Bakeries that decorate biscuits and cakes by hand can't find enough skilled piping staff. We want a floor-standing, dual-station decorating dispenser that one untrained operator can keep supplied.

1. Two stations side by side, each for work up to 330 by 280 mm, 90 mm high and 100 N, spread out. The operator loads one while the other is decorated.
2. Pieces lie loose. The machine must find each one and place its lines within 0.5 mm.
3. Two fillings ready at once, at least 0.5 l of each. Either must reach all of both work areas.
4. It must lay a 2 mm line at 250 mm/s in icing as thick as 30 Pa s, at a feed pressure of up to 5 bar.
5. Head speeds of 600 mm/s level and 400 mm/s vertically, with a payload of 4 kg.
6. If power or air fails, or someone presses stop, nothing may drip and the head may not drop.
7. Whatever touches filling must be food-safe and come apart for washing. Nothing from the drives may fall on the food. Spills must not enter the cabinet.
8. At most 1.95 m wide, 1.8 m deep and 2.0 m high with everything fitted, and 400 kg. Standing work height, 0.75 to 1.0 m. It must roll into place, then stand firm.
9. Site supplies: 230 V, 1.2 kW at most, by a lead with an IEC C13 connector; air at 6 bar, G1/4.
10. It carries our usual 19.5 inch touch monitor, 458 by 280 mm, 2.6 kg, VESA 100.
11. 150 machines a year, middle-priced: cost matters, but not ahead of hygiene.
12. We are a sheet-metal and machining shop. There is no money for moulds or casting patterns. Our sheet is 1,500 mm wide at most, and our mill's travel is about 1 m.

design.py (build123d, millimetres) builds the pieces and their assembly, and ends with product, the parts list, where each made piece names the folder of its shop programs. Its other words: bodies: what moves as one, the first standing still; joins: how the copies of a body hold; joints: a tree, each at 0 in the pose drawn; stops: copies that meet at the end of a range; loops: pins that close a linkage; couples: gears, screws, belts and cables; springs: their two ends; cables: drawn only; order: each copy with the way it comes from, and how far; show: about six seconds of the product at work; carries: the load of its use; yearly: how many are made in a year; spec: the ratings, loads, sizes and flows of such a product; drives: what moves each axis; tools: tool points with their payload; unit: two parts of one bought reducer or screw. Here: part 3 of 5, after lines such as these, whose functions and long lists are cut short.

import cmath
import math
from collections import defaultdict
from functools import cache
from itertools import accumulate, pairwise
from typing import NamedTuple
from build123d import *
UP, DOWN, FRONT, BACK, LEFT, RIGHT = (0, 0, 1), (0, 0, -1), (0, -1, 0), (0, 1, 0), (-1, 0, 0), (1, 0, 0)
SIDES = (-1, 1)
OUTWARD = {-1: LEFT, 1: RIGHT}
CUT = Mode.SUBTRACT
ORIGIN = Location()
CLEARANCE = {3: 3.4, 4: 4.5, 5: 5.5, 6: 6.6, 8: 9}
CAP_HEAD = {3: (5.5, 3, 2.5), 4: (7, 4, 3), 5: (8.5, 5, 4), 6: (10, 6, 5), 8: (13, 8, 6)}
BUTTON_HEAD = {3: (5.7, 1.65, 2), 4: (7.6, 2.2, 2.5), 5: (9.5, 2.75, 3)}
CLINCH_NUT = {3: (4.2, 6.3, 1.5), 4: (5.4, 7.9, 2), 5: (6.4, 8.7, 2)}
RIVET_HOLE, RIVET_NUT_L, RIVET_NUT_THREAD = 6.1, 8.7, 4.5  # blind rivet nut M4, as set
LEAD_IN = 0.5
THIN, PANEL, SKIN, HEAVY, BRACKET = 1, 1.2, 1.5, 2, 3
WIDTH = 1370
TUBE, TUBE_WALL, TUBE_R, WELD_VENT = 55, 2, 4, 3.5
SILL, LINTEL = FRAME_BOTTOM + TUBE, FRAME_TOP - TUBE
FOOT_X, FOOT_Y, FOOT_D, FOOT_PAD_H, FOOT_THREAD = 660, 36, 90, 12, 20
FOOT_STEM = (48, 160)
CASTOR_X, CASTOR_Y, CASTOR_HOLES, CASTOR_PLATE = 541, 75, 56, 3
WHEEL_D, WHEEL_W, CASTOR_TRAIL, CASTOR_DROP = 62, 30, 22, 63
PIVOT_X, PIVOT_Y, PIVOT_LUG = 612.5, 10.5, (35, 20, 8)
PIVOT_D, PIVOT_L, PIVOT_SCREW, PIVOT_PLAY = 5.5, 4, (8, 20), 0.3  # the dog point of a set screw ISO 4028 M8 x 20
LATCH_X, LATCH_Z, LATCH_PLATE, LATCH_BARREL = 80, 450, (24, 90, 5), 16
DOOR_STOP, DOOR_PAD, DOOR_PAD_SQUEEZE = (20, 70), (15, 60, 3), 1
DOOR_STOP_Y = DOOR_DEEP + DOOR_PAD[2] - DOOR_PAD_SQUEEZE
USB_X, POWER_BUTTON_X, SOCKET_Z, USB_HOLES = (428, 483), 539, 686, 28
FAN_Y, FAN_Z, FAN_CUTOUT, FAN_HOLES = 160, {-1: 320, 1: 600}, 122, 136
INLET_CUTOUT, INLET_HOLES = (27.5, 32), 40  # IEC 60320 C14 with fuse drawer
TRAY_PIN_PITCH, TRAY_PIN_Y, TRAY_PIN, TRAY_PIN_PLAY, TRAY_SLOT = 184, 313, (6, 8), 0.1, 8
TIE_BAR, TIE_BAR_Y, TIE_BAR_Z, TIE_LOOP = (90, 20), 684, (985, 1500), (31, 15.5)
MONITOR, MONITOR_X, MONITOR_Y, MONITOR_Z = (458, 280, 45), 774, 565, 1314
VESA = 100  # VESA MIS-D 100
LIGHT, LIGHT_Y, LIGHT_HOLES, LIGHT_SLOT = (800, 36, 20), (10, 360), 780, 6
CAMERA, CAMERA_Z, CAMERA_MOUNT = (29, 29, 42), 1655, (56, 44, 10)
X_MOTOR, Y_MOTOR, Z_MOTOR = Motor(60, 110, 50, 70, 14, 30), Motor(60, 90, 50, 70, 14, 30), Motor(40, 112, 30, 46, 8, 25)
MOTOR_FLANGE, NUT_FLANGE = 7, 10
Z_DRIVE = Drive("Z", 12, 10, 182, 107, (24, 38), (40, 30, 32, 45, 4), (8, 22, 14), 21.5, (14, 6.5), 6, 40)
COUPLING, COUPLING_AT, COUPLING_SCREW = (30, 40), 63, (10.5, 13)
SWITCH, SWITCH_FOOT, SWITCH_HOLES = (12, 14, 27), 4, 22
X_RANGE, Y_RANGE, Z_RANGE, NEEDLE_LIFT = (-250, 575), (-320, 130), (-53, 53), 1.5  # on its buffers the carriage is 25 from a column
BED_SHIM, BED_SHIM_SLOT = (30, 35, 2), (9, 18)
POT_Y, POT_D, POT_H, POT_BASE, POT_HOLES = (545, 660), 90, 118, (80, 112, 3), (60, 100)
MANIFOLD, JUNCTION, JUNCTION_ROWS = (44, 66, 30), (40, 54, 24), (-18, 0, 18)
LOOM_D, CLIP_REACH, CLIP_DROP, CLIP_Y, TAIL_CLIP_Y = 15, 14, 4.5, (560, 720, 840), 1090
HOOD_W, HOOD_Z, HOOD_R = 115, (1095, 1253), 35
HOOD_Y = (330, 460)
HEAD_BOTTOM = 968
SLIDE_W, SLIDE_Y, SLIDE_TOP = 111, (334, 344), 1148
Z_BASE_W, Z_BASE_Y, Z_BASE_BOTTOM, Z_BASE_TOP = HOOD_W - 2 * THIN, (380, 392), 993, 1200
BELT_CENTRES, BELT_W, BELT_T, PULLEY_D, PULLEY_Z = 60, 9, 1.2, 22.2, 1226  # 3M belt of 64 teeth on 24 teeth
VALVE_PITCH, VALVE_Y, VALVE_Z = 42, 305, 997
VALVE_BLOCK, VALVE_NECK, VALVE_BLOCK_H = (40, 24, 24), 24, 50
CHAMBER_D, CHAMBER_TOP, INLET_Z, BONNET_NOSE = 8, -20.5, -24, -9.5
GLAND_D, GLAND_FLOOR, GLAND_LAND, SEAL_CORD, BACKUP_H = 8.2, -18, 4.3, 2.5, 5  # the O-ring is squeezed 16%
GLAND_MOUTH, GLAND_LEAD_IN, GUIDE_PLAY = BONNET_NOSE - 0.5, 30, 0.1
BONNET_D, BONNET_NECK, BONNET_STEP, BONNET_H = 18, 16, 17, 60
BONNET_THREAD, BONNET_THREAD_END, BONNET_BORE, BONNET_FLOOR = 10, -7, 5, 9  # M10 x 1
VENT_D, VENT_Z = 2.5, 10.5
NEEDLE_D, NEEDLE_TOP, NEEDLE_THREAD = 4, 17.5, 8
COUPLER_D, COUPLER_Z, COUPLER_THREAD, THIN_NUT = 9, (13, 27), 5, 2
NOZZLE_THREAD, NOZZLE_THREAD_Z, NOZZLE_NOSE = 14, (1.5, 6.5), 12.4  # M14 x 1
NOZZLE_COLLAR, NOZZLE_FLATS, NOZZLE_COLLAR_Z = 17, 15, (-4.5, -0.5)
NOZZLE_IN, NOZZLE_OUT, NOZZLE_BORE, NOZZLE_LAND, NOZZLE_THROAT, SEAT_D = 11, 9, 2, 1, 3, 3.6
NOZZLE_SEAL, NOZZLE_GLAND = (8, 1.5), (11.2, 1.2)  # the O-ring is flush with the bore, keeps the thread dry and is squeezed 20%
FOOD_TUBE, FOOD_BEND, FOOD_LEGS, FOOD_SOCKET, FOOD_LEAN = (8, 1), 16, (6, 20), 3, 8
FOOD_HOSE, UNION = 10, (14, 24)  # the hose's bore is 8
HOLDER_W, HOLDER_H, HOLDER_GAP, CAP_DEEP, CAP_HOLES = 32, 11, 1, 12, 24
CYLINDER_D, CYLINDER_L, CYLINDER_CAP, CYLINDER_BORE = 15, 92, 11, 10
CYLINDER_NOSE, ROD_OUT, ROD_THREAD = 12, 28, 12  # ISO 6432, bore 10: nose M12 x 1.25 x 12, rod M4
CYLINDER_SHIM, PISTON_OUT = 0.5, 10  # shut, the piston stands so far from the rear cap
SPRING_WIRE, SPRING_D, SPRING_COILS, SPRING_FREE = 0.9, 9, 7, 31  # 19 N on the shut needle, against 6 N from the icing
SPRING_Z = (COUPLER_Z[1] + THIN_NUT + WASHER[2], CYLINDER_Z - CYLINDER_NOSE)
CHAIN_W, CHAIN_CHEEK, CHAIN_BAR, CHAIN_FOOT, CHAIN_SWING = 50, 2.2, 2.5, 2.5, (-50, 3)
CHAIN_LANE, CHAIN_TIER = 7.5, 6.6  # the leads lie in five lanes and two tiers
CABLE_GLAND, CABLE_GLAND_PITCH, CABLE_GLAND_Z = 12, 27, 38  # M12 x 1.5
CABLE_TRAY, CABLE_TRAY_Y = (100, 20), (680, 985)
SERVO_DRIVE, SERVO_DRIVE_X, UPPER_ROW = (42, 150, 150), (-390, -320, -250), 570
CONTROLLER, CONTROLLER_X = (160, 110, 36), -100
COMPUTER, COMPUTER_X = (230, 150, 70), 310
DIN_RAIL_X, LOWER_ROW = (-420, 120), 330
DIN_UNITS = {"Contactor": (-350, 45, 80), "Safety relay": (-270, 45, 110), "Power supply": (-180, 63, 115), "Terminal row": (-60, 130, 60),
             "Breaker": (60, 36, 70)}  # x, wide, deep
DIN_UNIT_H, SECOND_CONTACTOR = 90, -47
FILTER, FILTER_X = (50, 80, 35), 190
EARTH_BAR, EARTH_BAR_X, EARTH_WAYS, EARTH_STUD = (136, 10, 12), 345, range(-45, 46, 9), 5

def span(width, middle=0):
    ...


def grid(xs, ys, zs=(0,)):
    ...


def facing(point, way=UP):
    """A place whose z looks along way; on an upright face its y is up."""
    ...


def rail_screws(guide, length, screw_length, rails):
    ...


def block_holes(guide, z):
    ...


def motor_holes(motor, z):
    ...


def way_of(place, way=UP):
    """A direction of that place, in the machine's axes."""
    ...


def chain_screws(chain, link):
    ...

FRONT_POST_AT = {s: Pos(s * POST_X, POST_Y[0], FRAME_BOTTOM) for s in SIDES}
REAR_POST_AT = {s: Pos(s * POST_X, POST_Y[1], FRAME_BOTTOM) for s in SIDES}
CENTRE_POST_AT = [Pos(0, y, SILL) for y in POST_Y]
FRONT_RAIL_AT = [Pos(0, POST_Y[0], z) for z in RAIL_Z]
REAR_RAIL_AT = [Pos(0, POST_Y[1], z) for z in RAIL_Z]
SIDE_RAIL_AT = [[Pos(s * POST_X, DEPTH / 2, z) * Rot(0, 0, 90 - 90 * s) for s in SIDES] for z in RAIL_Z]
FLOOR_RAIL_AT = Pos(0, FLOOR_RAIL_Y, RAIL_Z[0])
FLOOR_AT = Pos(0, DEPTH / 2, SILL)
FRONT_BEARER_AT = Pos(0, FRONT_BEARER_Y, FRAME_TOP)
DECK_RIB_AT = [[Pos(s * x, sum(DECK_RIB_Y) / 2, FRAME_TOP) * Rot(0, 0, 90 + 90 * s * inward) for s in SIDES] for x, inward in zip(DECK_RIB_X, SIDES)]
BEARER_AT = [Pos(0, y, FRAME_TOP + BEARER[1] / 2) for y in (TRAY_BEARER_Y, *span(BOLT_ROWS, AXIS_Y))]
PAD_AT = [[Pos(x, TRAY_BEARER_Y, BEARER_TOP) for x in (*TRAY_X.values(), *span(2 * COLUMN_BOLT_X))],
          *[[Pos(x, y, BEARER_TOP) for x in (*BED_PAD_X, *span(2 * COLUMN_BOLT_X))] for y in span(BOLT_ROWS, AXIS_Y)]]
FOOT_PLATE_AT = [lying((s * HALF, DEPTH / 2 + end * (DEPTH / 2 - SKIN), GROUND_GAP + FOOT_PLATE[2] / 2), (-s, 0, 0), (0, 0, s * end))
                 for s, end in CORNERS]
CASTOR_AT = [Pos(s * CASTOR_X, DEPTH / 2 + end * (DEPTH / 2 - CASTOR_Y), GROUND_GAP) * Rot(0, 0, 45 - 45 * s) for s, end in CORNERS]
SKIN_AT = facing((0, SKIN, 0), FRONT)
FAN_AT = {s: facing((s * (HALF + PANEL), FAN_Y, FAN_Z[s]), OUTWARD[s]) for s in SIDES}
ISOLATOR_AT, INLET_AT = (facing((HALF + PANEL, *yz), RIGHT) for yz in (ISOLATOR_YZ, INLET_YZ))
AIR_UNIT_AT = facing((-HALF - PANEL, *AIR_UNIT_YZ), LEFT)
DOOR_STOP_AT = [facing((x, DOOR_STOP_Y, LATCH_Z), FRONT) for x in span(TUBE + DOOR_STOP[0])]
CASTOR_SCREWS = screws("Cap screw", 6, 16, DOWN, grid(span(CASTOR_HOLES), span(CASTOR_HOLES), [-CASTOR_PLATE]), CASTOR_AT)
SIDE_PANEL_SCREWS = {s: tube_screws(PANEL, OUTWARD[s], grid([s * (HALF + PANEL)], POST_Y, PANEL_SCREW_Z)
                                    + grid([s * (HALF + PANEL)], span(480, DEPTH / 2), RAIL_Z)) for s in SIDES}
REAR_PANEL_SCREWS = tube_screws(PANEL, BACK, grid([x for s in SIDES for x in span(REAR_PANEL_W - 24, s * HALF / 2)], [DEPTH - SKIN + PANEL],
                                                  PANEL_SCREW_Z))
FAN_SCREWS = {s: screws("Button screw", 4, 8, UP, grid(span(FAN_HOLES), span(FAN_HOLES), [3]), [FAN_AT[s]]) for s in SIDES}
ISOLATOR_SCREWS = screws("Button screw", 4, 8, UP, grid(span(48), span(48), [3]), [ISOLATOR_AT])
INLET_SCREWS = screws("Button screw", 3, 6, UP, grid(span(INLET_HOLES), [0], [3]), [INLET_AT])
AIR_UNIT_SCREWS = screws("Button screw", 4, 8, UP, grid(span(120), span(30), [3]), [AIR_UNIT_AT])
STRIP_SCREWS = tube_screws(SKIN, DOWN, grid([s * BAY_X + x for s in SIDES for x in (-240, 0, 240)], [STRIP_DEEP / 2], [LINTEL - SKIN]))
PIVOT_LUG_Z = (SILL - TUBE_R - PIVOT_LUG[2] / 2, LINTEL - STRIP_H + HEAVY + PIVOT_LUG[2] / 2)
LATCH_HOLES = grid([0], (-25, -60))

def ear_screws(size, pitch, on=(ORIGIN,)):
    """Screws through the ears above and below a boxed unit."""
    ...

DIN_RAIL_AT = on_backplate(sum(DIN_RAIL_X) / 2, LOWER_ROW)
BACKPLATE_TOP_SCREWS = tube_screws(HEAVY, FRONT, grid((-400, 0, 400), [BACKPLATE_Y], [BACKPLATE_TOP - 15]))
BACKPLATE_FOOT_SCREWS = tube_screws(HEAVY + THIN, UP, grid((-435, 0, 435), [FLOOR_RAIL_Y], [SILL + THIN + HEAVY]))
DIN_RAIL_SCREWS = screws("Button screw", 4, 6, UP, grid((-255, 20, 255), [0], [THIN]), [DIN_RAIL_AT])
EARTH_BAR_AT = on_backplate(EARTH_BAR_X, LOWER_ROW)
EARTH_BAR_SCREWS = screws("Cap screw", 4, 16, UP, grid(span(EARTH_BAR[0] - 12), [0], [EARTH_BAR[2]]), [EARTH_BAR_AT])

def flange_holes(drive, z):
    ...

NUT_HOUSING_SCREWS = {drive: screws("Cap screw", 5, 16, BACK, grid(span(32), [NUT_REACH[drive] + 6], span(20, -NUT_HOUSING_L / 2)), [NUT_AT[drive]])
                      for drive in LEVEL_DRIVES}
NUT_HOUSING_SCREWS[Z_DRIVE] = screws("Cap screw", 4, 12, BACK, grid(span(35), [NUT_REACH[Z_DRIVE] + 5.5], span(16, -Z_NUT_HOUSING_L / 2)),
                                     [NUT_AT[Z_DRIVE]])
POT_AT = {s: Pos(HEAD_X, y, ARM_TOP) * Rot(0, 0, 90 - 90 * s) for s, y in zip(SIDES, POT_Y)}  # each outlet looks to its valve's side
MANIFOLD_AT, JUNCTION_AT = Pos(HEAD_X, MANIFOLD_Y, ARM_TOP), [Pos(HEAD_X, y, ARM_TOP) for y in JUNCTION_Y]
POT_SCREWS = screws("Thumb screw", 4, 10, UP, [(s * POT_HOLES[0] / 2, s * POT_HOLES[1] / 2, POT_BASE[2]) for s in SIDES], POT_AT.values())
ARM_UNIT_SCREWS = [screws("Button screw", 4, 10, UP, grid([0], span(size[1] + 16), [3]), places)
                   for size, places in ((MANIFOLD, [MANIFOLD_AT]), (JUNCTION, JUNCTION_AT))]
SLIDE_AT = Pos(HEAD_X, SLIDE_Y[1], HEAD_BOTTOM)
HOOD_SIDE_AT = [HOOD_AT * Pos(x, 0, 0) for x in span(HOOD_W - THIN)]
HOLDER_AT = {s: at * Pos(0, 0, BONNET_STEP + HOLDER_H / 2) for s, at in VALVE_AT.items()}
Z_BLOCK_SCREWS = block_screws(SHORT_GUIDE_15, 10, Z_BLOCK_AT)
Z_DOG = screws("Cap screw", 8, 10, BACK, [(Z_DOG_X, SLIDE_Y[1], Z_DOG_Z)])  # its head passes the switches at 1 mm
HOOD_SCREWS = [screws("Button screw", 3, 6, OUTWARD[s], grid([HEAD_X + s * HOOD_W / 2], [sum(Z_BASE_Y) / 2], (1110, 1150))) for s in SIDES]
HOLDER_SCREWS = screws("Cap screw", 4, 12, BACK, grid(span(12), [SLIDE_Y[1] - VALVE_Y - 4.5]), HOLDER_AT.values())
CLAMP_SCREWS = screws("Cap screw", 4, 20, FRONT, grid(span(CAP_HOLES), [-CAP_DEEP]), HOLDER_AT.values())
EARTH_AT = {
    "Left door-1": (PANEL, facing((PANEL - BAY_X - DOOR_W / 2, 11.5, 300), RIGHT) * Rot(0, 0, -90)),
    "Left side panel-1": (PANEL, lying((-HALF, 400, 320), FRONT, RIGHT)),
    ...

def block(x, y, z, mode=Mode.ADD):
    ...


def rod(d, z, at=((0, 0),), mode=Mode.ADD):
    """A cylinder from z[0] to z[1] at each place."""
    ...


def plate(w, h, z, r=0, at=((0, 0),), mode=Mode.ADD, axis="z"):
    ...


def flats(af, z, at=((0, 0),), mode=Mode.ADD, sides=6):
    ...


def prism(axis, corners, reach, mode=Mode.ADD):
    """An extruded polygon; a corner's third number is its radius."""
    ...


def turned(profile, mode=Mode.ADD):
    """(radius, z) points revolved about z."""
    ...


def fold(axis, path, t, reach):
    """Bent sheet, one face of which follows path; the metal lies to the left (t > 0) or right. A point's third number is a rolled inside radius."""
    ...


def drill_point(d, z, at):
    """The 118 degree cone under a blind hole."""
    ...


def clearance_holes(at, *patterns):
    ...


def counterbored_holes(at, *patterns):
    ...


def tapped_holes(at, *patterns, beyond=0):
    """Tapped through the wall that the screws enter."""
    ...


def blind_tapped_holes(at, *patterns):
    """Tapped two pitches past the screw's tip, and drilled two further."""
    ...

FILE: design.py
def make_z_slide():
    with BuildPart() as slide:
        block(span(SLIDE_W), (SLIDE_Y[0] - SLIDE_Y[1], 0), (0, SLIDE_TOP - HEAD_BOTTOM))
        counterbored_holes(SLIDE_AT, Z_BLOCK_SCREWS, NUT_HOUSING_SCREWS[Z_DRIVE], HOLDER_SCREWS)
        tapped_holes(SLIDE_AT, Z_DOG, beyond=4)
    return slide.part


def make_hood():
    """Front, rolled crown and a short back, under which the leads leave."""
    deep, high = HOOD_Y[1] - HOOD_Y[0], HOOD_Z[1] - HOOD_Z[0]
    with BuildPart() as hood:
        fold("x", [(0, 0), (0, high, HOOD_R - THIN), (deep, high), (deep, high - 50)], -THIN, span(Z_BASE_W))
    return hood.part


def make_hood_side():
    deep, high = HOOD_Y[1] - HOOD_Y[0], HOOD_Z[1] - HOOD_Z[0]
    with BuildPart() as side:
        prism("x", [(0, 0), (deep, 0, 5), (deep, high, 2 * THIN), (0, high, HOOD_R)], span(THIN))
        clearance_holes(HOOD_SIDE_AT[0], HOOD_SCREWS[0])
    return side.part


# ---------------------------------------------------------------- valves

def make_valve_holder():
    with BuildPart() as holder:
        block(span(HOLDER_W), (HOLDER_GAP / 2, SLIDE_Y[0] - VALVE_Y), span(HOLDER_H))
        rod(BONNET_NECK, span(HOLDER_H), mode=CUT)
        blind_tapped_holes(HOLDER_AT[-1], HOLDER_SCREWS, CLAMP_SCREWS)
    return holder.part


def make_valve_cap():
    with BuildPart() as cap:
        block(span(HOLDER_W), (-CAP_DEEP, -HOLDER_GAP / 2), span(HOLDER_H))
        rod(BONNET_NECK, span(HOLDER_H), mode=CUT)
        clearance_holes(HOLDER_AT[-1], CLAMP_SCREWS)
    return cap.part


def make_valve_block():
    """The food chamber: the filling enters at the front and runs down round the needle to the nozzle."""
    width, deep, high = VALVE_BLOCK
    inlet, core = [facing((0, 0, INLET_Z), FRONT)], BONNET_THREAD - 1
    with BuildPart() as valve:
        half = [(width / 2, 0), (width / 2, -high), (VALVE_NECK / 2, -high, 5.5), (VALVE_NECK / 2, -VALVE_BLOCK_H)]
        prism("y", half + [(-x, *rest) for x, *rest in half[::-1]], span(deep))
        with BuildSketch(Plane.XZ.offset(deep / 2)), Locations((0, -35)), GridLocations(13, 0, 2, 1):
            SlotOverall(17, 4, rotation=90)  # flutes
        extrude(amount=-3, mode=CUT)
        rod(BONNET_THREAD, (BONNET_THREAD_END - 2, 0), mode=CUT)
        rod(core, (GLAND_MOUTH, 0), mode=CUT)
        rod(GLAND_D, (GLAND_FLOOR, 0), mode=CUT)
        turned([(0, GLAND_MOUTH - core / 2 / math.tan(math.radians(GLAND_LEAD_IN))), (core / 2, GLAND_MOUTH), (0, GLAND_MOUTH)], CUT)
        rod(GLAND_LAND, (CHAMBER_TOP, 0), mode=CUT)
        rod(CHAMBER_D, (-VALVE_BLOCK_H, CHAMBER_TOP), mode=CUT)
        rod(NOZZLE_THREAD - 1, (-VALVE_BLOCK_H, NOZZLE_IN - VALVE_BLOCK_H), mode=CUT)
        rod(NOZZLE_THREAD, (-VALVE_BLOCK_H, NOZZLE_THREAD_Z[1] + 2 - VALVE_BLOCK_H), mode=CUT)
        rod(FOOD_TUBE[0], (deep / 2 - FOOD_SOCKET, deep / 2), inlet, CUT)
        rod(FOOD_TUBE[0] - 2 * FOOD_TUBE[1], (0, deep / 2), inlet, CUT)
    return valve.part


def make_food_elbow():
    """A tube that is welded into the valve block with full penetration; it leaves along z and bends to y."""
    (d, wall), (stub, leg) = FOOD_TUBE, FOOD_LEGS
    with BuildPart() as elbow:
        with BuildLine() as path:
            FilletPolyline((0, 0, 0), (0, 0, stub + FOOD_BEND), (0, FOOD_BEND + leg, stub + FOOD_BEND), radius=FOOD_BEND)
        with BuildSketch():
            Circle(d / 2)
            Circle(d / 2 - wall, mode=CUT)
        sweep(path=path.wire())
    return elbow.part


def bonnet_profile():
    """Outside of the bonnet from the seal up, as (radius, z): nose, thread, relief, collar, neck."""
    thread, collar, neck = BONNET_THREAD / 2, BONNET_D / 2, BONNET_NECK / 2
    root = thread - 0.8
    return [(root, BONNET_NOSE), (root, BONNET_THREAD_END - 0.8), (thread, BONNET_THREAD_END), (thread, -2), (root, -2), (root, 0),
            (collar, 0), (collar, BONNET_STEP), (neck, BONNET_STEP), (neck, BONNET_H - LEAD_IN), (neck - LEAD_IN, BONNET_H)]


def make_valve_bonnet():
    """Closes the gland and carries the cylinder; its vent lies above the seal, and shows a leak."""
    core = CYLINDER_NOSE - 1.25
    with BuildPart() as bonnet:
        turned([(0, BONNET_NOSE), *bonnet_profile(), (0, BONNET_H)])
        rod(BONNET_BORE, (BONNET_NOSE, BONNET_H), mode=CUT)
        rod(core, (BONNET_FLOOR, BONNET_H), mode=CUT)
        drill_point(core, BONNET_FLOOR, [(0, 0)])
        rod(CYLINDER_NOSE, (BONNET_H - CYLINDER_NOSE - 2, BONNET_H), mode=CUT)
        rod(VENT_D, (0, BONNET_NECK), [facing((0, 0, VENT_Z), FRONT)], CUT)
    return bonnet.part


def make_needle_guide():
    """Slides into the gland, keeps the needle off the steel and backs up its O-ring; the bonnet holds it down on the gland's cone."""
    core, body, collar = (BONNET_THREAD - 1) / 2, (GLAND_D - GUIDE_PLAY) / 2, GLAND_D / 2 + 0.3
    bottom, slope = BONNET_NOSE - BACKUP_H, math.tan(math.radians(GLAND_LEAD_IN))
    cone = [(radius, GLAND_MOUTH - (core - radius) / slope) for radius in (body, collar)]
    with BuildPart() as guide:
        turned([(0, bottom), (body, bottom), *cone, (collar, BONNET_NOSE), (0, BONNET_NOSE)])
        rod(NEEDLE_D + 0.1, (bottom, BONNET_NOSE), mode=CUT)
    return guide.part


def needle_profile():
    """A 90 degree point that lies in the nozzle's seat, and M4 at the top."""
    radius = NEEDLE_D / 2
    apex = -VALVE_BLOCK_H - SEAT_D / 2
    return [(0.5, apex + 0.5), (radius, apex + radius), (radius, NEEDLE_TOP - LEAD_IN), (radius - LEAD_IN, NEEDLE_TOP)]


def make_needle():
    profile = needle_profile()
    with BuildPart() as needle:
        turned([(0, profile[0][1]), *profile, (0, NEEDLE_TOP)])
    return needle.part


def make_closing_spring():
    """Between the cylinder's nose and a washer on its rod: it shuts the valve when the air goes."""
    fitted = (0, SPRING_Z[1] - SPRING_Z[0])
    with BuildPart() as spring:
        rod(SPRING_D, fitted)
        rod(SPRING_D - 2 * SPRING_WIRE, fitted, mode=CUT)
    return spring.part


def nozzle_tip():
    """The nozzle's cone and the underside of its collar, as (radius, z)."""
    return [(NOZZLE_BORE, -NOZZLE_OUT), (2 * NOZZLE_BORE, NOZZLE_COLLAR_Z[0]), (NOZZLE_COLLAR / 2, NOZZLE_COLLAR_Z[0])]


def nozzle_shank():
    """From the collar up: relief, thread, and the nose that seats in the valve block."""
    thread, nose, (start, end), top = NOZZLE_THREAD / 2, NOZZLE_NOSE / 2, NOZZLE_THREAD_Z, NOZZLE_COLLAR_Z[1]
    return [(NOZZLE_COLLAR / 2, top), (nose, top), (nose, start), (thread, start), (thread, end), (nose, end + thread - nose), (nose, NOZZLE_IN)]


def make_nozzle():
    gland, gland_deep = NOZZLE_GLAND
    throat_end = NOZZLE_LAND - NOZZLE_OUT + 0.3 * (NOZZLE_THROAT - NOZZLE_BORE)
    with BuildPart() as nozzle:
        turned([(0, -NOZZLE_OUT), *nozzle_tip(), *nozzle_shank(), (0, NOZZLE_IN)])
        plate(2 * NOZZLE_COLLAR, NOZZLE_FLATS, (-NOZZLE_OUT, NOZZLE_IN), mode=Mode.INTERSECT)
        rod(gland, (NOZZLE_IN - gland_deep, NOZZLE_IN), mode=CUT)
        for d, floor in ((CHAMBER_D, 0.3 * (CHAMBER_D - SEAT_D)), (NOZZLE_THROAT, throat_end)):
            rod(d, (floor, NOZZLE_IN), mode=CUT)
            drill_point(d, floor, [(0, 0)])
        turned([(0, -SEAT_D / 2), (SEAT_D / 2 + 1, 1), (0, 1)], CUT)  # the needle's seat
        rod(NOZZLE_BORE, (-NOZZLE_OUT, 0), mode=CUT)
    return nozzle.part


# ---------------------------------------------------------------- bought: fasteners

@cache
def make_cap_screw(d, length):
    head, high, key = CAP_HEAD[d]
    with BuildPart() as screw:
        rod(d, (-length, 0))
        rod(head, (0, high))
        flats(key, (0.45 * high, high), mode=CUT)
    return screw.part


@cache
def make_button_screw(d, length):
    head, high, key = BUTTON_HEAD[d]
    with BuildPart() as screw:
        turned([(0, -length), (d / 2, -length), (d / 2, 0), (head / 2, 0), (0.45 * head, 0.45 * high), (0.65 * key, high), (0, high)])
        flats(key, (0.4 * high, high), mode=CUT)
    return screw.part


@cache
def make_clinch_nut(d):
    hole, body, high = CLINCH_NUT[d]
    with BuildPart() as nut:
        turned([(d / 2, -0.9), (hole / 2, -0.9), (hole / 2, 0), (body / 2, 0), (body / 2, high), (d / 2, high)])
    return nut.part


def make_rivet_nut():
    """As set: its neck has folded to a collar behind the tube's wall."""
    body, neck = RIVET_HOLE / 2, RIVET_NUT_THREAD - RIVET_NUT_L
    with BuildPart() as nut:
        turned([(2, -RIVET_NUT_L), (body, -RIVET_NUT_L), (body, -LEAD_IN), (body + LEAD_IN, 0), (2.35, 0), (2.35, neck), (2, neck)])
        turned([(body, -TUBE_WALL), (body + 1, -TUBE_WALL), (body, neck)])
    return nut.part


def make_cap_nut():
    with BuildPart() as nut:
        flats(7, (0, 3.2))
        turned([(0, 3.2), (3.25, 3.2), (3.25, 6), (1.5, 8), (0, 8)])
        rod(4, (0, 5.5), mode=CUT)
    return nut.part


def make_thumb_screw():
    with BuildPart() as screw:
        rod(POT_SCREWS.d, (-POT_SCREWS.length, 0))
        rod(8, (0, 6))
        rod(12, (6, 9.5))
    return screw.part


def make_bed_shim():
    """The origin is the bolt, from which it is drawn off along y."""
    (width, length, t), (slot, reach) = BED_SHIM, BED_SHIM_SLOT
    with BuildPart() as shim:
        plate(width, length, (0, t), 3, [(0, length / 2 - reach)])
        plate(slot, 2 * reach + slot, (0, t), 4, [(0, -reach)], CUT)
    return shim.part


def make_nut(d, af, high, sides=6):
    with BuildPart() as nut:
        flats(af, (0, high), sides=sides)
        rod(d, (0, high), mode=CUT)
    return nut.part


def make_ring(bore, outside, high):
    with BuildPart() as ring:
        rod(outside, (0, high))
        rod(bore, (0, high), mode=CUT)
    return ring.part


def make_pin(d, length):
    with BuildPart() as pin:
        rod(d, (0, length))
        chamfer(pin.edges().filter_by(GeomType.CIRCLE), LEAD_IN)
    return pin.part


def make_tray_pin():
    with BuildPart() as pin:
        rod(TRAY_PIN[0], (0, TRAY_PIN[1]))
        chamfer(pin.edges().sort_by(Axis.Z)[-1], 1)
        rod(10, (-2, 0))
    return pin.part


def make_o_ring(bore, cord):
    with BuildPart() as ring:
        Torus((bore + cord) / 2, cord / 2)
    return ring.part


def make_earth_stud():
    with BuildPart() as stud:
        turned([(0, 0), (2.5, 0), (2.5, 11.4), (1.9, 12), (0, 12)])
    return stud.part


def make_set_screw():
    with BuildPart() as screw:
        rod(4, (-4, 0))
        flats(2, (-1.6, 0), mode=CUT)
    return screw.part


def make_standoff(pattern, af, high):
    with BuildPart() as standoff:
        flats(af, (0, high))
        rod(pattern.d, (-pattern.length, 0))
        rod(pattern.d, (high - 2.2 * pattern.d, high), mode=CUT)
    return standoff.part


def make_pivot_screw():
    d, length = PIVOT_SCREW
    with BuildPart() as screw:
        rod(d, (PIVOT_L - length, 0))
        rod(PIVOT_D, (-length, 0))
        flats(4, (-5, 0), mode=CUT)
    return screw.part


def make_cable_gland():
    with BuildPart() as gland:
        rod(CABLE_GLAND, (-8, 20))
        fillet(gland.edges().sort_by(Axis.Z)[-1], 2)
        for z in ((0, 3), (7, 15)):
            flats(15, z)
        rod(6.6, (-8, 20), mode=CUT)
    return gland.part


def make_grommet(sheet):
    with BuildPart() as grommet:
        rod(25, (-sheet, 0))
        rod(31, (0, 2), grid([0], [0], (0, -sheet - 2)))
        rod(19, (-sheet - 2, 2), mode=CUT)
    return grommet.part


def make_edge_strip(opening, sheet):
    """A U of rubber that is pressed on all round an opening."""
    (width, length, radius), lip, wall = opening, 2.5, 1.5
    with BuildPart() as edging:
        plate(width, length, (-sheet, 0), radius)
        for z in ((0, wall), (-sheet - wall, -sheet)):
            plate(width + 2 * lip, length + 2 * lip, z, radius + lip)
        plate(width - 2 * wall, length - 2 * wall, (-sheet - wall, wall), radius - wall, mode=CUT)
    return edging.part


def make_cable_tie():
    (width, deep), strap = TIE_LOOP, 1.2
    with BuildPart() as tie:
        for out, mode in ((strap, Mode.ADD), (0, CUT)):
            prism("z", [(out, BRACKET + out), (-width - out, BRACKET + out), (-width - out, -deep - out, 3 + out), (out, -deep - out, 3 + out)],
                  span(4.8), mode)
        block((strap, strap + 5), (-8, 0), span(8))
    return tie.part


# ---------------------------------------------------------------- bought: feet, castors and latches

def make_foot():
    radius, stem = FOOT_D / 2 - 1, FOOT_THREAD / 2
    with BuildPart() as foot:
        turned([(0, FOOT_PAD_H), (radius, FOOT_PAD_H), (radius, FOOT_PAD_H + 2), (26, 23), (15, 36), (stem, 36), (stem, FOOT_STEM[1]),
                (0, FOOT_STEM[1])])
        flats(24, (36, FOOT_STEM[0]))
    return foot.part


def make_foot_pad():
    with BuildPart() as pad:
        rod(FOOT_D, (0, FOOT_PAD_H))
        fillet(pad.edges().sort_by(Axis.Z)[0], 2)
    return pad.part


CASTOR_AXLE = facing((CASTOR_TRAIL, 0, -CASTOR_DROP), FRONT)


def make_castor_fork():
    inside = WHEEL_W / 2 + 2
    with BuildPart() as fork:
        plate(CASTOR_HOLES + 16, CASTOR_HOLES + 16, (-CASTOR_PLATE, 0), 6)
        rod(54, (-22, -CASTOR_PLATE))
        for side in SIDES:
            prism("y", [(-24, -18), (28, -18), (CASTOR_TRAIL + 11, -CASTOR_DROP - 22, 9), (-24, -24)], (side * inside, side * (inside + 3)))
        block((-24, 28), span(2 * inside), (-24, -18))
        rod(8, span(2 * inside), [CASTOR_AXLE])
        for side in SIDES:
            rod(14, (side * inside, side * (inside + 5.5)), [CASTOR_AXLE])
        clearance_holes(CASTOR_AT[1], CASTOR_SCREWS._replace(length=CASTOR_PLATE))
    return fork.part


def make_castor_wheel():
    with BuildPart() as wheel:
        rod(WHEEL_D, span(WHEEL_W))
        fillet(wheel.edges().filter_by(GeomType.CIRCLE), 5)
        rod(WHEEL_D - 18, span(6), grid([0], [0], span(WHEEL_W)), CUT)
        rod(20, span(WHEEL_W + 3.6))
        rod(8.1, span(WHEEL_W + 4), mode=CUT)
    return wheel.part


def make_door_pad():
    with BuildPart() as pad:
        plate(*DOOR_PAD[:2], (0, DOOR_PAD[2]))
    return pad.part


LATCH_CAM_Z = -DOOR_STOP_Y - BRACKET


def make_latch_housing():
    width, high, proud = LATCH_PLATE
    with BuildPart() as housing:
        plate(width, high, (0, proud), 3, [(0, 19 - high / 2)])
        chamfer(housing.edges().group_by(Axis.Z)[-1], 1)
        rod(LATCH_BARREL, (LATCH_CAM_Z + 0.2, 0))
        rod(10.1, (LATCH_CAM_Z, proud), mode=CUT)
        rod(3, (0, proud - 0.6), LATCH_HOLES, CUT)
    return housing.part


def make_latch_handle():
    proud = LATCH_PLATE[2]
    with BuildPart() as handle:
        with BuildSketch(Plane.XY.offset(proud)), Locations((0, -29)):
            SlotOverall(74, 16, rotation=90)
        extrude(amount=5)
        fillet(handle.edges().group_by(Axis.Z)[-1], 2)
        rod(10, (LATCH_CAM_Z, proud))
        plate(7, 7, (LATCH_CAM_Z - 2.8, LATCH_CAM_Z))
        rod(4, (LATCH_CAM_Z - 3, LATCH_CAM_Z + 7), mode=CUT)
    return handle.part


def make_latch_cam():
    with BuildPart() as cam:
        plate(54, 18, (LATCH_CAM_Z - 3, LATCH_CAM_Z), 6, [(17, 0)])
        for side in SIDES:  # ramps that draw the door onto its pad
            prism("x", [(side * 3, LATCH_CAM_Z), (side * 9, LATCH_CAM_Z), (side * 9, LATCH_CAM_Z - 2)], (26, 44), CUT)
        plate(7.1, 7.1, (LATCH_CAM_Z - 3, LATCH_CAM_Z), mode=CUT)
    return cam.part


# ---------------------------------------------------------------- bought: guides, screws, bearings and motors

def rail_bar(guide, length, play, mode):
    w, waist, h = guide.size / 2 + play, 0.365 * guide.size + play, guide.rail_h
    half = [(w, -play), (w, 0.45 * h), (waist, 0.58 * h), (waist, 0.68 * h), (w, 0.8 * h), (w, h + play)]
    prism("x", half + [(-y, z) for y, z in half[::-1]], span(length), mode)


def make_rail(guide, length):
    with BuildPart() as rail:
        rail_bar(guide, length, 0, Mode.ADD)
        counterbored_holes(ORIGIN, rail_screws(guide, length, guide.rail_h, [ORIGIN]))
    return rail.part


@cache
def make_guide_block(guide):
    with BuildPart() as carriage:
        plate(guide.steel, guide.width, (guide.gap, guide.height))
        plate(guide.length, guide.width - 1, (guide.gap, guide.height - 1.2))  # end caps with wipers
        rail_bar(guide, guide.length, 0.1, CUT)
        rod(guide.screw, (-guide.hole_depth, 0), block_holes(guide, guide.height), CUT)
    return carriage.part


def make_ball_screw(drive):
    with BuildPart() as screw:
        rod(drive.d, (0, drive.thread))
        rod(drive.bearing[0], (-drive.journal_l, 0))
        rod(drive.end_d, (-drive.end_at, 0))
        if drive.tail:
            bore, _, width = drive.tail
            rod(bore, (drive.thread, drive.thread + width + 4))
            with Locations((0, 0, drive.thread + width)):
                add(make_ring(bore - 0.6, bore + 2, 1.1), mode=CUT)  # circlip groove
        else:
            block((drive.end_d / 2 - 0.5, drive.end_d), span(drive.end_d), (-drive.end_at, -drive.journal_l), CUT)  # flat for the pulley
    return screw.part


def make_ball_nut(drive):
    body, length = drive.nut
    flange, over_flats, *_, bolt = drive.flange
    with BuildPart() as nut:
        rod(flange, (0, NUT_FLANGE))
        plate(flange, over_flats, (0, NUT_FLANGE), mode=Mode.INTERSECT)
        rod(body, (NUT_FLANGE - length, 0))
        rod(drive.d + 0.1, span(2 * length), mode=CUT)
        rod(CLEARANCE[bolt], (0, NUT_FLANGE), flange_holes(drive, 0), CUT)
    return nut.part


def make_bearing_ring(bearing, outer):
    bore, outside, width = bearing
    split = bore + 0.34 * (outside - bore)
    return make_ring(split + 0.1, outside, width) if outer else make_ring(bore, split, width)


def make_circlip(drive):
    bore = drive.tail[0]
    with BuildPart() as clip:
        add(make_ring(bore - 0.6, bore + 3.6, 1))
        block((0, bore), span(2), (0, 1), CUT)
    return clip.part


def make_lock_nut(drive):
    across_, high = drive.lock_nut
    with BuildPart() as nut:
        rod(across_, (0.5, high))
        plate(across_ - 2, across_ - 2, (0.5, high), mode=Mode.INTERSECT)
        rod(drive.bearing[0] + 4, (0, 0.5))
        rod(drive.bearing[0], (0, high), mode=CUT)
    return nut.part


def make_coupling(drive):
    """Two clamp hubs with a disc pack between them; the motor enters from -z."""
    d, length = COUPLING
    with BuildPart() as coupling:
        rod(d - 6, span(length))
        for side, bore in zip(SIDES, (X_MOTOR.shaft, drive.end_d)):
            hub = (side * 3, side * length / 2)
            rod(d, hub)
            rod(bore, (0, side * length / 2), mode=CUT)
            block((0, d), span(1), hub, CUT)
            rod(6, (4, d), [facing((COUPLING_SCREW[0], 0, side * COUPLING_SCREW[1]), BACK)], CUT)
    return coupling.part


MOTOR_SOCKETS = (-48, -76)  # power and encoder, behind the flange
SOCKET_H = 10


def make_motor(motor, hole):
    side, length = motor.flange, motor.length
    with BuildPart() as case:
        plate(side, side, (-length + 24, 0), 3)
        plate(side - 3, side - 3, (-length, -length + 24), 3)  # encoder cap
        plate(14, 14, (-length, -MOTOR_FLANGE), 4, grid(span(side - 7), span(side - 7)), CUT)
        rod(motor.spigot, (0, 2.5))
        for z in MOTOR_SOCKETS:
            block(span(16), (0, side / 2 + SOCKET_H), span(16, z))
        rod(hole, (-MOTOR_FLANGE, 0), motor_holes(motor, 0), CUT)
        rod(motor.shaft + 0.1, (-length + 10, 3), mode=CUT)
        rod(side / 2 + 0.6, (-length + 33.9, -13.9), mode=CUT)
    return case.part


def make_rotor(motor):
    with BuildPart() as rotor:
        rod(motor.shaft, (-motor.length + 11, motor.shaft_l))
        rod(motor.flange / 2, (-motor.length + 34, -14))
        block((motor.shaft / 2 - 0.5, motor.shaft), span(motor.shaft), (7, motor.shaft_l), CUT)
    return rotor.part


PULLEY_HUB = (16, 7)
PULLEY_SCREW_AT = [facing((0, 0, PULLEY_HUB[1] / 2), way) for way in (RIGHT, BACK)]


def make_pulley(bore):
    hub_d, hub_h = PULLEY_HUB
    with BuildPart() as pulley:
        with BuildSketch(Plane.XY.offset(hub_h + 1)):
            Circle(PULLEY_D / 2)
            with PolarLocations(PULLEY_D / 2 - 0.3, 24):
                Circle(0.9, mode=CUT)
        extrude(amount=BELT_W + 1)
        rod(PULLEY_D + 4, (0, 1), grid([0], [0], (hub_h, hub_h + BELT_W + 2)))
        rod(hub_d, (0, hub_h))
        rod(bore, (0, 20), mode=CUT)
        rod(4, (0, hub_d), PULLEY_SCREW_AT, CUT)
    return pulley.part


def make_belt():
    with BuildPart() as belt:
        with BuildSketch(), Locations((0, BELT_CENTRES / 2)):
            SlotCenterToCenter(BELT_CENTRES, PULLEY_D + 2 * BELT_T, rotation=90)
            SlotCenterToCenter(BELT_CENTRES, PULLEY_D, rotation=90, mode=CUT)
        extrude(amount=BELT_W)
    return belt.part


def make_buffer(size):
    with BuildPart() as buffer:
        rod(size.d, (0, size.high))
        rod(size.thread, (-size.stud, 0))
    return buffer.part


def make_proximity_switch():
    with BuildPart() as switch:
        plate(*SWITCH[:2], (0, SWITCH[2]), 2)
        plate(SWITCH_HOLES + 8, SWITCH[1], (0, SWITCH_FOOT), 2)
        rod(CLEARANCE[3], (0, SWITCH_FOOT), grid(span(SWITCH_HOLES), [0]), CUT)
    return switch.part


def link_cheeks(chain, wide, pivots):
    with BuildSketch(Plane.XZ.offset(wide / 2 - CHAIN_CHEEK), Plane.XZ.offset(-wide / 2)) as cheeks:
        with Locations(*grid(pivots, [0])):
            Circle(chain.high / 2)
        with Locations(*grid([x / 2 for x in pivots], [0])):
            Rectangle(chain.pitch / 2, chain.high)
    for face in cheeks.sketch.faces():
        extrude(face, CHAIN_CHEEK, dir=FRONT)


def link_pins(chain, pivots, play, mode):
    rod(chain.high / 3 + play, (CHAIN_W / 2 - 1.5 * CHAIN_CHEEK, CHAIN_W / 2), [facing((x, 0, 0), way) for x in pivots for way in (FRONT, BACK)],
        mode)


def make_chain_link(chain, outer):
    """Inner and outer links alternate; the pins of one turn in the cheeks of the other."""
    wide = CHAIN_W if outer else CHAIN_W - 2 * CHAIN_CHEEK - 0.3
    with BuildPart() as link:
        link_cheeks(chain, wide, span(chain.pitch))
        plate(0.4 * chain.pitch, CHAIN_BAR, span(wide), at=grid([0], span(chain.high - CHAIN_BAR)), axis="y")
        link_pins(chain, span(chain.pitch), *((0.2, CUT) if outer else (0, Mode.ADD)))
    return link.part


def make_end_link(chain):
    with BuildPart() as link:
        link_cheeks(chain, CHAIN_W, [chain.pitch / 2])
        block((-chain.pitch / 2, 0.2 * chain.pitch), span(chain.foot[0]), (-chain.high / 2 - CHAIN_FOOT, CHAIN_BAR - chain.high / 2))
        block((-3, 2), span(CHAIN_W), (-chain.high / 2, 11))  # clamp that relieves the leads
        block((-3, 2), span(CHAIN_W - 10), span(2 * CHAIN_TIER - 0.2), CUT)
        link_pins(chain, [chain.pitch / 2], 0.2, CUT)
        clearance_holes(ORIGIN, chain_screws(chain, ORIGIN))
    return link.part


CLIP_EYE = (CLIP_REACH, 0, LOOM_D / 2 + THIN)


def make_hose_clip():
    eye = [facing(CLIP_EYE, FRONT)]
    with BuildPart() as clip:
        block((-CLIP_DROP, CLIP_REACH), span(10), (0, HEAVY))
        rod(LOOM_D + 1.8 * THIN, span(10), eye)
        rod(LOOM_D, span(10), eye, CUT)
        rod(CLEARANCE[4], (0, HEAVY), mode=CUT)
    return clip.part


# ---------------------------------------------------------------- bought: air and filling

CYLINDER_PORTS = [facing((0, -CYLINDER_D / 2, z), FRONT) for z in span(CYLINDER_L - CYLINDER_CAP, CYLINDER_L / 2)]
PORT_DEEP = 4.5


def make_cylinder():
    with BuildPart() as cylinder:
        rod(CYLINDER_NOSE, (-CYLINDER_NOSE, 0))
        rod(CYLINDER_D - 1, (0, CYLINDER_L))
        for z in ((0, CYLINDER_CAP), (CYLINDER_L - CYLINDER_CAP, CYLINDER_L)):
            plate(CYLINDER_D, CYLINDER_D, z, 3.5)
        rod(CYLINDER_BORE, (CYLINDER_CAP, CYLINDER_L - CYLINDER_CAP), mode=CUT)
        rod(NEEDLE_D + 0.1, (-CYLINDER_NOSE, CYLINDER_CAP), mode=CUT)
        rod(5, (-PORT_DEEP, 0), CYLINDER_PORTS, CUT)
        rod(4, (CYLINDER_L - CYLINDER_CAP, CYLINDER_L), mode=CUT)
    return cylinder.part


ROD_END, PISTON_TOP = -ROD_OUT - PISTON_OUT, CYLINDER_L - CYLINDER_CAP - PISTON_OUT


def make_piston():
    """Open, it lies against the stroke screw; shut, the needle's seat stops it with stroke to spare."""
    with BuildPart() as piston:
        rod(NEEDLE_D, (ROD_END, PISTON_TOP))
        rod(CYLINDER_BORE - 0.1, (PISTON_TOP - 20, PISTON_TOP))
    return piston.part


def make_stroke_screw():
    """With its sealing lock nut; it sets the needle's lift, 0.7 a turn."""
    top = CYLINDER_L + 5.5
    with BuildPart() as screw:
        rod(4, (PISTON_TOP + NEEDLE_LIFT, top))
        flats(7, (CYLINDER_L, CYLINDER_L + 3.2))
        flats(2, (top - 2.5, top), mode=CUT)
    return screw.part


def make_needle_coupler():
    length = COUPLER_Z[1] - COUPLER_Z[0]
    with BuildPart() as coupler:
        rod(COUPLER_D, (0, length))
        plate(COUPLER_D - 1, COUPLER_D, (0, length), mode=Mode.INTERSECT)
        rod(NEEDLE_D, span(2 * COUPLER_THREAD), grid([0], [0], (0, length)), CUT)
    return coupler.part


def make_hose_union():
    """The elbow's tube and the hose meet in it end to end, at z = 0."""
    with BuildPart() as union:
        rod(UNION[0] - 1, span(UNION[1]))
        for side in SIDES:
            flats(UNION[0], (side * 2, side * UNION[1] / 2))
        rod(FOOD_TUBE[0], (-UNION[1], 0), mode=CUT)
        rod(FOOD_HOSE, (0, UNION[1]), mode=CUT)
    return union.part


ELBOW_RISE, ELBOW_LEG, ELBOW_THREAD = 9, 12, 4


def make_elbow(thread, tube):
    """The tube leaves along +y."""
    outlet = [facing((0, 0, ELBOW_RISE), BACK)]
    with BuildPart() as elbow:
        rod(thread, (-ELBOW_THREAD, 0))
        flats(thread + 3, (0, 2.5))
        rod(thread + 2, (0, ELBOW_RISE))
        rod(tube + 4, (-thread, ELBOW_LEG), outlet)
        rod(thread - 2, (-ELBOW_THREAD, ELBOW_RISE), mode=CUT)
        rod(tube, (1.5 - thread, ELBOW_LEG), outlet, CUT)
    return elbow.part


def arm_unit(size, at):
    plate(size[0], size[1] + 26, (0, 3), 3)
    plate(*size[:2], (0, size[2]), 2)
    clearance_holes(at, *ARM_UNIT_SCREWS)


def make_manifold():
    with BuildPart() as manifold:
        arm_unit(MANIFOLD, MANIFOLD_AT)
        plate(15, MANIFOLD[1], (MANIFOLD[2], MANIFOLD[2] + 26), 2, grid(span(20), [0]))  # two 5/2 valves
    return manifold.part


def make_junction_box():
    with BuildPart() as junction:
        arm_unit(JUNCTION, JUNCTION_AT[0])
        rod(9, (0, JUNCTION[2] + 6), grid(span(20), JUNCTION_ROWS))  # M8 sockets
    return junction.part


def make_air_unit():
    """Filter, regulator and dump valve on one bracket; the outlets reach through the panel."""
    with BuildPart() as unit:
        plate(140, 50, (0, 3), 3)
        plate(96, 44, (0, 46), 4)
        plate(70, 20, (-12, 0), 3)
        rod(36, (-105, 0), [facing((-24, 0, 26), BACK)])  # bowl
        rod(30, (0, 62), [facing((-24, 0, 26), BACK)])  # knob
        block((12, 36), (0, 60), (12, 40))  # solenoid
        rod(14, (0, 54), [facing((0, 0, 28), LEFT)])  # G1/4 inlet
        clearance_holes(AIR_UNIT_AT, AIR_UNIT_SCREWS)
    return unit.part


REGULATOR_DEEP = 48


def make_regulator():
    with BuildPart() as regulator:
        plate(40, 40, (-REGULATOR_DEEP, -SKIN), 5)
        rod(24, (-SKIN, 8))
        with BuildSketch(Plane.XY.offset(8)):
            Circle(11.5)
            with PolarLocations(12.2, 12):
                Circle(1.5, mode=CUT)
        extrude(amount=18)
    return regulator.part


GAUGE_DEEP = 28


def make_pressure_switch():
    with BuildPart() as gauge:
        plate(31, 31, (0, 5), 1.5)
        plate(27, 27, (-GAUGE_DEEP, 0), 1)
        prism("y", [(-14.1, -SKIN), (14.1, -SKIN), (13, -9), (-13, -9)], span(8))  # clips
        plate(1.2, 9, (-14, -0.5), at=grid(span(23.6), [0]), mode=CUT)
        plate(23, 15, (4, 5), at=[(0, 3)], mode=CUT)
        plate(5, 3, (5, 5.6), 1, grid((-8, 0, 8), [-10]))
    return gauge.part


def make_pane(width, high):
    with BuildPart() as pane:
        plate(width, high, (0, 0.8))
    return pane.part


POT_OUTLET, POT_AIR_PORT = (POT_D / 2 + 13, 0, 12), (14, POT_H + 16)  # the air port's diameter and height


def make_pressure_pot():
    outlet, (port, port_z) = [facing(POT_OUTLET, RIGHT)], POT_AIR_PORT
    with BuildPart() as pot:
        plate(*POT_BASE[:2], (0, POT_BASE[2]), 5)
        rod(POT_D, (POT_BASE[2], POT_H))
        rod(POT_D + 14, (POT_H - 8, POT_H + 8))  # lid and clamp ring
        rod(16, (-18, 0), outlet)
        rod(port, (POT_H, port_z + 6), grid([0], (0, 30)))  # swivel for the air, relief valve
        rod(POT_D - 4, (POT_OUTLET[2] - 5, POT_H), mode=CUT)
        rod(FOOD_HOSE - 2, (-20, 0), outlet, CUT)
        clearance_holes(POT_AT[1], POT_SCREWS)
    return pot.part


# ---------------------------------------------------------------- bought: electrics

def boxed_unit(size, pitch=0):
    """A case with an ear above and below."""
    plate(size[0], size[1] + 28, (0, HEAVY), 2)
    plate(*size[:2], (0, size[2]), 2)
    clearance_holes(ORIGIN, ear_screws(size, pitch))


DRIVE_SOCKETS = {"motor": 58, "encoder": 29, "stop": 0, "command": -29, "mains": -58}


def make_servo_drive():
    deep = SERVO_DRIVE[2]
    with BuildPart() as drive:
        boxed_unit(SERVO_DRIVE)
        plate(18, 22, (deep, deep + SOCKET_H), 2, grid([0], DRIVE_SOCKETS.values()))
        plate(8, 6, span(SERVO_DRIVE[1]), at=grid([SERVO_DRIVE[0] / 2 - 4], range(20, 130, 12)), mode=CUT, axis="y")  # cooling fins
    return drive.part

def make_controller():
    deep = CONTROLLER[2]
    with BuildPart() as controller:
        boxed_unit(CONTROLLER)
        plate(CONTROLLER[0] - 10, 14, (deep, deep + SOCKET_H), at=grid([0], span(80)))
    return controller.part


def make_computer():
    width, high, deep = COMPUTER
    with BuildPart() as computer:
        boxed_unit(COMPUTER, 200)
        plate(8, high, (deep - 12, deep), at=grid(range(-98, 99, 14), [0]), mode=CUT)  # cooling fins
    return computer.part


def make_mains_filter():
    with BuildPart() as mains_filter:
        boxed_unit(FILTER)
    return mains_filter.part


def make_din_rail():
    half = [(13.5, 0), (13.5, 6.5), (17.5, 6.5), (17.5, 7.5), (12.5, 7.5), (12.5, THIN)]  # EN 60715, 35 x 7.5
    with BuildPart() as rail:
        prism("x", half + [(-y, z) for y, z in half[::-1]], span(DIN_RAIL_X[1] - DIN_RAIL_X[0]))
        clearance_holes(DIN_RAIL_AT, DIN_RAIL_SCREWS)
    return rail.part


def make_din_unit(name):
    _, width, deep = DIN_UNITS[name]
    poles = round(width / 12)
    with BuildPart() as unit:
        plate(width, DIN_UNIT_H, (4.5, deep - 12))
        plate(width, DIN_UNIT_H / 2, (4.5, deep))
        plate(width, 35, (6.5, 7.5), mode=CUT)  # its foot clips round the rail
        plate(width, 31, (4.5, 6.5), mode=CUT)
        rod(5, (deep - 16, deep), grid([(k - (poles - 1) / 2) * 11 for k in range(poles)], span(DIN_UNIT_H - 20)), CUT)
    return unit.part


def make_earth_bar():
    length, width, high = EARTH_BAR
    with BuildPart() as bar:
        plate(length, width, (0, high))
        rod(6, (high, high + 3), grid(EARTH_WAYS, [0]))  # clamping screws
        rod(4.2, span(width), [facing((x, 0, high / 2), BACK) for x in EARTH_WAYS], CUT)
        clearance_holes(EARTH_BAR_AT, EARTH_BAR_SCREWS)
    return bar.part


def make_earth_lug():
    with BuildPart() as lug:
        rod(10, (0, THIN))
        block((0, 12), span(5), (0, THIN))
        block((12, 22), span(6), (0, 6))
        rod(5.3, (0, THIN), mode=CUT)
    return lug.part


FAN_DEEP = 45


def make_filter_fan():
    with BuildPart() as fan:
        plate(FAN_HOLES + 14, FAN_HOLES + 14, (0, 3), 5)
        plate(FAN_CUTOUT, FAN_CUTOUT, (3, 10), 4)
        plate(FAN_CUTOUT - 2, FAN_CUTOUT - 2, (-FAN_DEEP, 0), 5)
        rod(114, (-FAN_DEEP, 0), mode=CUT)
        plate(104, 6, (0, 10), at=grid([0], range(-48, 49, 12)), mode=CUT)
        with BuildSketch(Plane.XY.offset(-FAN_DEEP)), PolarLocations(36, 7):
            Rectangle(44, 12)
        extrude(amount=3)
        rod(44, (-FAN_DEEP, -15))
        clearance_holes(FAN_AT[1], FAN_SCREWS[1])
    return fan.part


ISOLATOR_DEEP, INLET_DEEP = 60, 24


def make_isolator():
    with BuildPart() as isolator:
        plate(64, 64, (0, 3), 4)
        rod(45, (-ISOLATOR_DEEP, 10))
        plate(10, 44, (10, 28), 3)
        clearance_holes(ISOLATOR_AT, ISOLATOR_SCREWS)
    return isolator.part


def make_mains_inlet():
    with BuildPart() as inlet:
        plate(INLET_HOLES + 10, 10, (0, 3), 4)
        plate(31, 36, (0, 3), 2)
        plate(INLET_CUTOUT[0] - 0.4, INLET_CUTOUT[1] - 0.4, (-INLET_DEEP, 0), 2)
        plate(24, 16, (-15, 3), 2, [(0, 5)], CUT)
        plate(2, 4, (-15, -2), at=[(-7, 3), (0, 7), (7, 3)])
        plate(24, 9, (3, 4), 1, [(0, -10)])  # fuse drawer
        clearance_holes(INLET_AT, INLET_SCREWS)
    return inlet.part


BUTTON_DEEP = {22: 45, 12: 22}


def make_button_body(d, bezel, high):
    """Bezel, threaded barrel and contact block of a panel button."""
    with BuildPart() as body:
        rod(bezel, (0, high))
        chamfer(body.edges().sort_by(Axis.Z)[-1], 1)
        rod(d, (-12, 0))
        rod(d - 2, (-BUTTON_DEEP[d], 0))
        rod(d / 2, (-10, high), mode=CUT)
        rod(d / 2 + 2, (-10, -4), mode=CUT)
    return body.part


def make_button_cap(d, across_, z):
    with BuildPart() as cap:
        rod(across_, z)
        fillet(cap.edges().sort_by(Axis.Z)[-1], 0.55 * (z[1] - z[0]))
        rod(d / 2 - 0.1, (-5, z[0]))
        rod(d / 2 + 1.9, (-5, -4))
        rod(across_ / 2, (z[1] - 0.4, z[1]), mode=CUT)
    return cap.part


def make_blanking_plug():
    with BuildPart() as plug:
        rod(22, (0, 2.5))
        chamfer(plug.edges().sort_by(Axis.Z)[-1], 1)
        rod(12, (-8, 0))
    return plug.part


USB_DEEP = 30


def make_usb_socket():
    with BuildPart() as socket:
        plate(USB_HOLES + 9, 11, (-7, 0), 4)
        plate(19, 11, (-USB_DEEP, 0), 2)
        plate(12.5, 5.2, (-9, 0), mode=CUT)
        plate(11, 1.8, (-9, -0.5), at=[(0, 1.2)])
        rod(3, (-7, 0), grid(span(USB_HOLES), [0]), CUT)
    return socket.part


SCREEN, SCREEN_RISE, MONITOR_BACK = (428, 246), 3, (330, 200, 25)


def make_monitor():
    width, high, deep = MONITOR
    with BuildPart() as monitor:
        plate(width, high, (MONITOR_BACK[2], deep), 6)
        chamfer(monitor.edges().group_by(Axis.Z)[-1], 2)
        plate(*MONITOR_BACK[:2], (0, MONITOR_BACK[2]), 20)
        plate(*SCREEN, (deep - 3, deep), at=[(0, SCREEN_RISE)], mode=CUT)
        plate(86, 12, (MONITOR_BACK[2], deep - 6), 3, [(-52, -high / 2)])  # key strip
        plate(10, 3, (deep, deep + 0.5), 1, grid((-205, -187, -172), [10 - high / 2]))
        rod(4, (0, 9), grid(span(VESA), span(VESA)), CUT)
    return monitor.part


def make_camera():
    with BuildPart() as camera:
        plate(*CAMERA[:2], (0, CAMERA[2]), 2)
        rod(25.4, (0, 5), mode=CUT)  # C-mount
        rod(3, (-4.5, 0), [facing((x, CAMERA[1] / 2, CAMERA[2] / 2), BACK) for x in span(20)], CUT)
    return camera.part


def make_lens():
    with BuildPart() as lens:
        turned([(0, 4), (12.7, 4), (12.7, 0), (14, 0), (14, -8), (16, -8), (16, -42), (13, -42), (11, -38), (0, -39)])
    return lens.part


def make_light_bar():
    with BuildPart() as light:
        plate(*LIGHT[:2], (0, LIGHT[2]))
        plate(LIGHT[0] - 52, LIGHT[1] - 14, (-SKIN, 0), 3)  # diffuser
        rod(4, (0, 9), grid(span(LIGHT_HOLES), [0]), CUT)
    return light.part


# ---------------------------------------------------------------- order of assembly

PLACES, BODIES, JOINS = defaultdict(list), defaultdict(list), []


def join(kind, copies, *others):
    JOINS.extend([copy, other, kind] for copy in copies for other in others)


class Bench:
    """The steps of one assembly. Each step also notes where its copies stand and with which body they move."""

    def __init__(self, name, body="frame"):
        self.name, self.body, self.steps = name, body, []

    def copy(self, piece, place, body=None):
        PLACES[piece].append(place)
        BODIES[body or self.body].append(f"{piece}-{len(PLACES[piece])}")
        return BODIES[body or self.body][-1]

    def step(self, copies, way, travel):
        self.steps.append({"put": copies, "from": way, "travel": travel} if self.steps else {"put": copies})
        return copies

    def round_corner(self, *moves):
        """The way of the last step goes on outward by these moves."""
        last = self.steps[-1]
        last["path"] = [tuple(Vector(last.pop("from")) * last.pop("travel")), *moves]

    def put(self, piece, places, way=UP, travel=60, body=None):
        places = [places] if isinstance(places, Location) else places
        return self.step([self.copy(piece, place, body) for place in places], way, travel)

    def unit(self, parts, way=UP, travel=60):
        """The parts of one bought unit, each as (piece, place) or (piece, place, body)."""
        return self.step([self.copy(*part) for part in parts], way, travel)

    def screw(self, *patterns, body=None, beyond=2):
        copies = []
        for p in patterns:
            piece = f"{p.kind} M{p.d}x{p.length}" if p.kind in ("Cap screw", "Button screw") else p.kind
            copies += self.put(piece, p.seats, way_of(p.seats[0]), p.length + beyond, body)
        return copies

    def clinch(self, sheet, grip, *patterns):
        """Clinch nuts in the back of a sheet, grip behind the screws' heads."""
        for p in patterns:
            join("press", self.put(f"Clinch nut M{p.d}", [s * Pos(0, 0, -grip) * Rot(180, 0, 0) for s in p.seats], way_of(p.seats[0], DOWN), 10),
                 *sheet)

    def rivet(self, pattern, *tubes):
        """Rivet nuts, one to each screw and tube."""
        places = [place * Pos(0, 0, -pattern.grip) for place in pattern.seats]
        for nut, tube in zip(self.put("Rivet nut", places, way_of(places[0]), 12), tubes, strict=True):
            join("crimp", [nut], tube)

    def lay(self, piece, places, how):
        """A band that is laid round its work, and has no straight way in."""
        self.steps.append({"put": [self.copy(piece, place) for place in places], "in_place": how})
        return self.steps[-1]["put"]

    def edge(self, piece, places, sheet):
        join("clamp", self.lay(piece, places, "wound"), sheet)  # pressed onto the edge a little at a time

    def earth(self, sheet, *moves):
        """A clinch stud on a spot that is masked from the coat, with its washer, lug and nut."""
        t, at = EARTH_AT[sheet]
        join("press", self.put("Earth stud", at * Pos(0, 0, -t), way_of(at, DOWN), 15), sheet)
        for piece, z in (("Toothed washer", 0), ("Earth lug", 0.6), ("Earth nut", 0.6 + THIN)):
            self.put(piece, at * Pos(0, 0, z), way_of(at), 15)
            if moves:
                self.round_corner(*moves)

    def add(self, group, way=UP, travel=60):
        self.steps.append({"group": group.name, "steps": group.steps})
        self.step(["@" + group.name], way, travel)


def on_side(pattern, side):
    return pattern._replace(seats=[place for place in pattern.seats if place.position.X * side > 0])


def weld_frame():
    """MIG; skin and floor are stitched on and dressed, and the whole is powder coated."""
    jig = Bench("frame weldment")
    sill = jig.put("Sill rail", FRONT_RAIL_AT[0])
    for side in SIDES:  # inside the tube's open ends
        join("weld", jig.put("Pivot lug", Pos(side * PIVOT_X, PIVOT_Y, PIVOT_LUG_Z[0]), OUTWARD[side]), *sill)
    front = [jig.put(f"{hand} front post", FRONT_POST_AT[s], OUTWARD[s])[0] for s, hand in HANDS]
    low = jig.put("Side rail", SIDE_RAIL_AT[0])
    rear = [jig.put(f"{hand} rear post", REAR_POST_AT[s], BACK)[0] for s, hand in HANDS]
    back = jig.put("Rear rail", REAR_RAIL_AT[0], BACK)
    cross = jig.put("Floor rail", FLOOR_RAIL_AT)
    join("weld", cross, *low)
    jig.rivet(BACKPLATE_FOOT_SCREWS, *cross * 3)
    for at, post in zip(FOOT_PLATE_AT, front + rear):
        join("weld", jig.put("Foot plate", at, DOWN), post)
    middle = jig.put("Front centre post", CENTRE_POST_AT[0]) + jig.put("Rear centre post", CENTRE_POST_AT[1])
    join("weld", jig.put("Floor", FLOOR_AT, UP, 700), *sill, *low, *back)
    lintel = jig.put("Lintel rail", FRONT_RAIL_AT[1])
    back = back + jig.put("Rear rail", REAR_RAIL_AT[1], BACK)
    high = jig.put("Side rail", SIDE_RAIL_AT[1])
    join("weld", jig.put("Cable tray", [Pos(0, y, LINTEL) for y in CABLE_TRAY_Y], RIGHT, WIDTH), *high)
    join("weld", sill + lintel, *front, middle[0])
    join("weld", back, *rear, middle[1])
    for k in (0, 1):
        join("weld", [low[k], high[k]], front[k], rear[k])
    for side, post in zip(SIDES, front):
        join("weld", jig.put("Pivot lug", Pos(side * PIVOT_X, PIVOT_Y, PIVOT_LUG_Z[1]), FRONT), post)
    for piece, at, pads in zip(("Tray bearer", "Axis bearer", "Axis bearer"), BEARER_AT, PAD_AT):
        join("weld", jig.put(piece, at), *high, *jig.put("Pad", pads))
    bearer = jig.put("Front bearer", FRONT_BEARER_AT)
    inner, outer = (jig.put("Deck rib", places, UP, 100) for places in DECK_RIB_AT)
    join("weld", lintel + inner, *bearer)
    join("weld", inner + outer, "Tray bearer-1")
    for rib, rail in zip(outer, high):
        join("weld", [rib], rail)
    join("weld", jig.put("Door stop", DOOR_STOP_AT, FRONT), middle[0])
    join("weld", jig.put("Front skin", SKIN_AT, FRONT), *sill, *lintel, *front, middle[0])
    for k, side in enumerate(SIDES):
        jig.rivet(SIDE_PANEL_SCREWS[side], *[front[k]] * 3, *[rear[k]] * 3, *[low[k], high[k]] * 2)
    jig.rivet(REAR_PANEL_SCREWS, *rear[:1] * 3, *middle[1:] * 6, *rear[1:] * 3)
    jig.rivet(STRIP_SCREWS, *lintel * 6)
    jig.round_corner((0, -40, 0))
    jig.rivet(BACKPLATE_TOP_SCREWS, *["Tray bearer-1"] * 3)
    jig.earth("Floor-1")
    return jig
